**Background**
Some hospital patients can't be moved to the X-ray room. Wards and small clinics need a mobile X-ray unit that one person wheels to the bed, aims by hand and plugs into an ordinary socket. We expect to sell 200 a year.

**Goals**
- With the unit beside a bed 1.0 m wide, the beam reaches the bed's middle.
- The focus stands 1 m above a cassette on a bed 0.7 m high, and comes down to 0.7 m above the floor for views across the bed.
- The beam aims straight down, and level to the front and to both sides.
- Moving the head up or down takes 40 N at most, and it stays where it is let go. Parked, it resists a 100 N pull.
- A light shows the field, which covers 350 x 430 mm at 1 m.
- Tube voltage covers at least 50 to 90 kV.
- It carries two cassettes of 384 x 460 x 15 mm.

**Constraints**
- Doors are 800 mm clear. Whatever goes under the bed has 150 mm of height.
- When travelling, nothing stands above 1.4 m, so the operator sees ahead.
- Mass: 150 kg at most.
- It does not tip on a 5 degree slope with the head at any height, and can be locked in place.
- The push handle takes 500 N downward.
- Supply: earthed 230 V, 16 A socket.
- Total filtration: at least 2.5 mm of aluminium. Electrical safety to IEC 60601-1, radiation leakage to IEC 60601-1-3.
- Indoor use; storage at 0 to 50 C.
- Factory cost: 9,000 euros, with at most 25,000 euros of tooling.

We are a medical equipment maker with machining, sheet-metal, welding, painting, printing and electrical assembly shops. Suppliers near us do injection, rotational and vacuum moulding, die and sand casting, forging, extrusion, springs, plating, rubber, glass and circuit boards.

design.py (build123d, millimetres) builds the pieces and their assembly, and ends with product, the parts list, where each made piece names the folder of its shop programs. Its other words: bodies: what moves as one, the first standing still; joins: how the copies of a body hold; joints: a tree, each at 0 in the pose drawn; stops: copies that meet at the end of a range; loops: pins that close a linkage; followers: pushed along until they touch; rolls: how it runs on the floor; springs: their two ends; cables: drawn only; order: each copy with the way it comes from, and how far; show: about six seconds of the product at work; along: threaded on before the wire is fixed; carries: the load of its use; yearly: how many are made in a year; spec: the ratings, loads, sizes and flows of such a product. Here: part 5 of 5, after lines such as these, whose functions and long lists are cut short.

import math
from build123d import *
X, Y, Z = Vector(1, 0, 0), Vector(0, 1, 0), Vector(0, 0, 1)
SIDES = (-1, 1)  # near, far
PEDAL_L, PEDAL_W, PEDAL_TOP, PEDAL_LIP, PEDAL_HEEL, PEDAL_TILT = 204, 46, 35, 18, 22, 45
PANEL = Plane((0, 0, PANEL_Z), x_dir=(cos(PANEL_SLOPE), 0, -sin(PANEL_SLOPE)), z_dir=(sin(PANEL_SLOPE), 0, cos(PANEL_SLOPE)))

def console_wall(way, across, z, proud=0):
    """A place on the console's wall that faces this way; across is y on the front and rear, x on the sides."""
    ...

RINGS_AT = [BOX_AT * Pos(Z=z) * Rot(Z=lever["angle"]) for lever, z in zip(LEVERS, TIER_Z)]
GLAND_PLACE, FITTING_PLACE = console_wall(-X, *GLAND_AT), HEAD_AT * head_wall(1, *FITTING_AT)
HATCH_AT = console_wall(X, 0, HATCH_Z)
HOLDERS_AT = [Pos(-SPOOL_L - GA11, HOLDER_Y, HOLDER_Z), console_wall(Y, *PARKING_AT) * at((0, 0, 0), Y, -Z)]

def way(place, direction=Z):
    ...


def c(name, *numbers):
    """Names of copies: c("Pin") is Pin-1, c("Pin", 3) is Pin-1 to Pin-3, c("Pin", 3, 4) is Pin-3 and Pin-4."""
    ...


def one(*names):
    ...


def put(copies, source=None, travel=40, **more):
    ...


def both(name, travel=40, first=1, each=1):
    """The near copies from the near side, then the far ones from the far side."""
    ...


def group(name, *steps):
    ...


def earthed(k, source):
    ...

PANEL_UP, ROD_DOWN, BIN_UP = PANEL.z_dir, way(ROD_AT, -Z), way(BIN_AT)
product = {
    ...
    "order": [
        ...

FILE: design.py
        # cabinet and electrics
        group("cabinet", put("Near side-1"), put("Partition-1", Y), put("Divider-1", Y), put("Bin wall-1", Y), put("Far side-1", Y), put(c("Cabinet tie", 2), Z, 90),
              put("Rim bar-1", BIN_UP), *both("Rim side"), put(c("Skirt spacer", 2), -X), put(c("Skirt spacer", 3, 4), X)),
        put("@cabinet", path=[55 * Z, 300 * X]), put(c("Counterweight", 2), Z, 450), put(c("Floor screw", 4), -Z, 50),
        *[put(c("Tie screw", k, k + 1), path=[20 * s * Y, 90 * Z, 300 * X]) for k, s in zip((1, 3), SIDES)], *earthed(2, Y), *earthed(3, Z),
        group("chassis", put("Chassis-1"), put(c("Standoff", 4), -X), put([*one("Inverter", "Power supply", "Bleeder"), *c("Capacitor", 2)], X),
              *earthed(1, X), put(c("Unit screw", 10), X), put("Mains filter-1", -X), put(c("Filter screw", 2), -X), put("Control board-1", X), put(c("Board screw", 4), X)),
        put("@chassis", path=[15 * X, 330 * Z, 300 * X]), put(c("Chassis screw", 4), X, 20),
        group("console", put("Console-1"), put("Grip cup-1", Y), put("Grip cup-2", -Y), put("Panel strip-1", PANEL_UP), put(one("Voltage scale", "Exposure scale"), PANEL_UP),
              put(one("Line meter", "Ready lamp", "X-ray lamp", "Switch socket", "Mains switch"), PANEL_UP), put(["Meter nut-1", *c("Panel nut", 3)], -PANEL_UP, 25),
              *[put([f"Pot-{k}", f"Pot shaft-{k}"], -PANEL_UP) for k in (1, 2)], put(c("Pot nut", 2), PANEL_UP), put(c("Pot knob", 2), PANEL_UP), put(c("Knob screw", 2), PANEL.x_dir, 20),
              put("Mains gland-1", way(GLAND_PLACE)), put("Gland nut-1", -way(GLAND_PLACE), 20),
              put(c("Hatch boss", 4), -way(HATCH_AT), 20), put("Hatch-1", X), put(c("Hatch screw", 4), way(HATCH_AT), 20), put("Holder-2", Y), put(c("Holder screw", 3, 4), way(HOLDERS_AT[1], X))),
        put("@console", path=[20 * Z, 14 * X, 200 * Z, 300 * X]),
        *[put(c("Skirt screw", k, k + 1), way(console_wall(side, 0, 0)), 20) for k, side in ((1, -X), (3, X))],
        put("Lever cover-1", X), *both("Cover screw", each=2),
        put(c("Spool", 2), -X), group("cord plate", put("Cord plate-1"), put("Holder-1", -X), put(c("Holder screw", 2), X)), put("@cord plate", -X),
        put(c("Cord screw", 4), -X, 60), put("Hand switch-1", path=[56 * Z, -80 * X]), put("Mains plug-1", path=[30 * Z, 150 * Y]), put("Parking pin-1", Z, 50),
        group("handle", put("Handle-1"), put("Handle plate-1", Y, 20), put("Handle plate-2", -Y, 20)), put("@handle", path=[-60 * X, 320 * Z]), *both("Handle screw", 20, each=2),
        # swivel and yoke
        put("Roll clamp-1", -X), put("Tail screw-1", -Y), put("Clamp shim-1", Z), put("Clamp screw-1", Y, 60), put("Lock rod-1", Z), put("Rod knob-1", Z),
        put("Spindle-1", -X), put(one("Roll race", "Roll bearing"), -X), group("ring", put("Scale ring-1"), put("Roll bush-1", X), put("Rim screw-1", -Z)), put("@ring", -X),
        put(c("Ring screw", 4), -X), put(["Roll bearing-2", "Roll race-2"], -X),
        group("block", put("Yoke block-1"), put("Roll pin-1", X)), put("@block", -X), put("Block screw-1", -Y),
        group("yoke", put("Yoke-1"), *both("Handgrip"), put(c("Handgrip screw", 2), Y), put(c("Handgrip screw", 3, 4), -Y)), put("@yoke", -X), put(c("Yoke screw", 2), -X),

        # tube head
        group("head",
              put("Tank plate-1"),
              group("tube", put("X-ray tube-1"), put("Tube cup-1", -X), put("Tube cup-2", X), put("Anode pin-1", -Z), put("Tube shield-1", X, 180), put("Lead wrap-1", X, 180),
                    put("Lead cap-1", -X), put("Lead cap-2", X), put(c("Spout bush", 2), Z)), put("@tube", Z), put(c("Saddle", 2), Z, 70),
              put(c("Saddle screw", 4), Z, 60), put([*c("Transformer", 2), *c("Doubler", 2), "Filament transformer-1"], Z, 110), put(c("Tank unit screw", 10), Z, 110), put("Gasket-1", Z, 120),
              group("tank", put("Tank-1"), put(one("Bellows", "Bellows stem"), -Z, 170), put(one("Feed-through", "Thermal switch"), Z)), put("@tank", Z, 120), put(c("Tank screw", 14), -Z),
              put("Oil-1", in_place="poured"), put(c("Plug seal", 2), Z), put(c("Fill plug", 2), Z), put("Trim weight-1", Z), put(c("Weight screw", 2), Z), *earthed(4, Z),
              group("lower cover", put("Lower cover-1"), put(c("Bumper", 2), -X), put("Rating plate-1", X), put("Conduit fitting-1", way(FITTING_PLACE)), put("Fitting nut-1", -way(FITTING_PLACE))),
              put("@lower cover", -Z, 140), put(c("Lower cover screw", 2), -Z), put("Tape holder-1", -Z), put("Tape screw-1", -Z), put("Tape measure-1", -Y),
              put("Upper cover-1", Z, 80), put(c("Upper cover screw", 2), Z), *both("Trunnion"), *both("Trunnion screw", each=3)),
        put("@head", -X, 220), put(c("Tilt washer", 2), -X, 60), *both("Tilt pin"), put("Disc spring-3", -Y), put("Disc spring-4", -Y), *both("Dial"), *both("Dial screw", 50),
        # collimator
        group("hood", put("Swivel flange-1"), put("Swivel pin-1", -Z), put(c("Swivel felt", 6), Z), put("Collar-1", Z), put("Hood-1", -Z), put([*c("Collar screw", 4), *c("Pillar", 4)], -Z, 120),
              put(c("Pillar screw", 4), Z), put("Lead clip-1", path=[10 * Y, -100 * Z])),
        put("@hood", -Z), put(c("Flange washer", 4), -Z, 130), put(c("Flange screw", 4), -Z, 130),
        group("shutter", put("Box floor-1"), put("Pane-1", Z),
              *[step for k, ring in ((1, "Lower ring"), (2, "Upper ring")) for step in (
                  put(f"Blade deck-{k}", Z), *[group(f"blade {n}", put(f"Blade-{n}"), put(f"Blade lead-{n}", -Z), put(c("Guide pin", 2 * n - 1, 2 * n), -Z)) for n in (2 * k - 1, 2 * k)],
                  put(f"@blade {2 * k - 1}", Z), put(f"@blade {2 * k}", Z), put(f"Ring guide-{k}", Z),
                  group(ring, put(f"{ring}-1"), put(c("Crank pin", 2 * k - 1, 2 * k), -Z), put(c("Ring felt", 3 * k - 2, 3 * k), Z)), put(f"@{ring}", Z))],
              group("optics", put("Lamp plate-1"), put(c("Mirror stud", 2), -Z), put("Mirror bracket-1", Z), put(c("Mirror nut", 2), Z), put("Mirror-1", -X, 60),
                    put("Field lamp-1", Z), put(c("Lamp screw", 2), Z), put(c("Lamp nut", 2), -Z)), put("@optics", Z), put(c("Rail", 2), -Z), put(c("Stack screw", 2), Z, 60),
              put("Control face-1", X), put(c("Face screw", 2), -Z), put("Lamp button-1", X), *[put(f"Lever knob-{k}", way(p, X), 20) for k, p in enumerate(RINGS_AT, 1)]),
        put("@shutter", -Z, 120), put(c("Tier screw", 4), -Z, 70),
    ],
    "show": [
        {"move": {"roll": 250}, "seconds": 1},
        {"move": {"pedal 1": 2 * PEDAL_TILT, "pedal 2": 2 * PEDAL_TILT}, "seconds": 0.5},
        {"move": {"arm lock": 180, "roll lock": 60}, "seconds": 0.3},
        {"move": {"lift": -55}, "seconds": 1.5},
        {"move": {"tilt": 90, "head roll": 30}, "seconds": 1.2},
        {"move": {"arm lock": 0, "roll lock": 0}, "seconds": 0.3},
        {"move": {"field length": -18, "field width": -18, "knob 1": 54, "knob 2": -54}, "seconds": 0.6},
        {"light": True, "seconds": 0.6},
    ],
    "carries": [{"on": ["Bin wall-1"], "newtons": 100}],
    "spec": {"volts": 230, "watts": 3000, "ip": 20, "size": [1358, 606, 1777], "grams": 135000, "loads": [{"on": "Handle-1", "newtons": 500, "way": -Z}]},
}
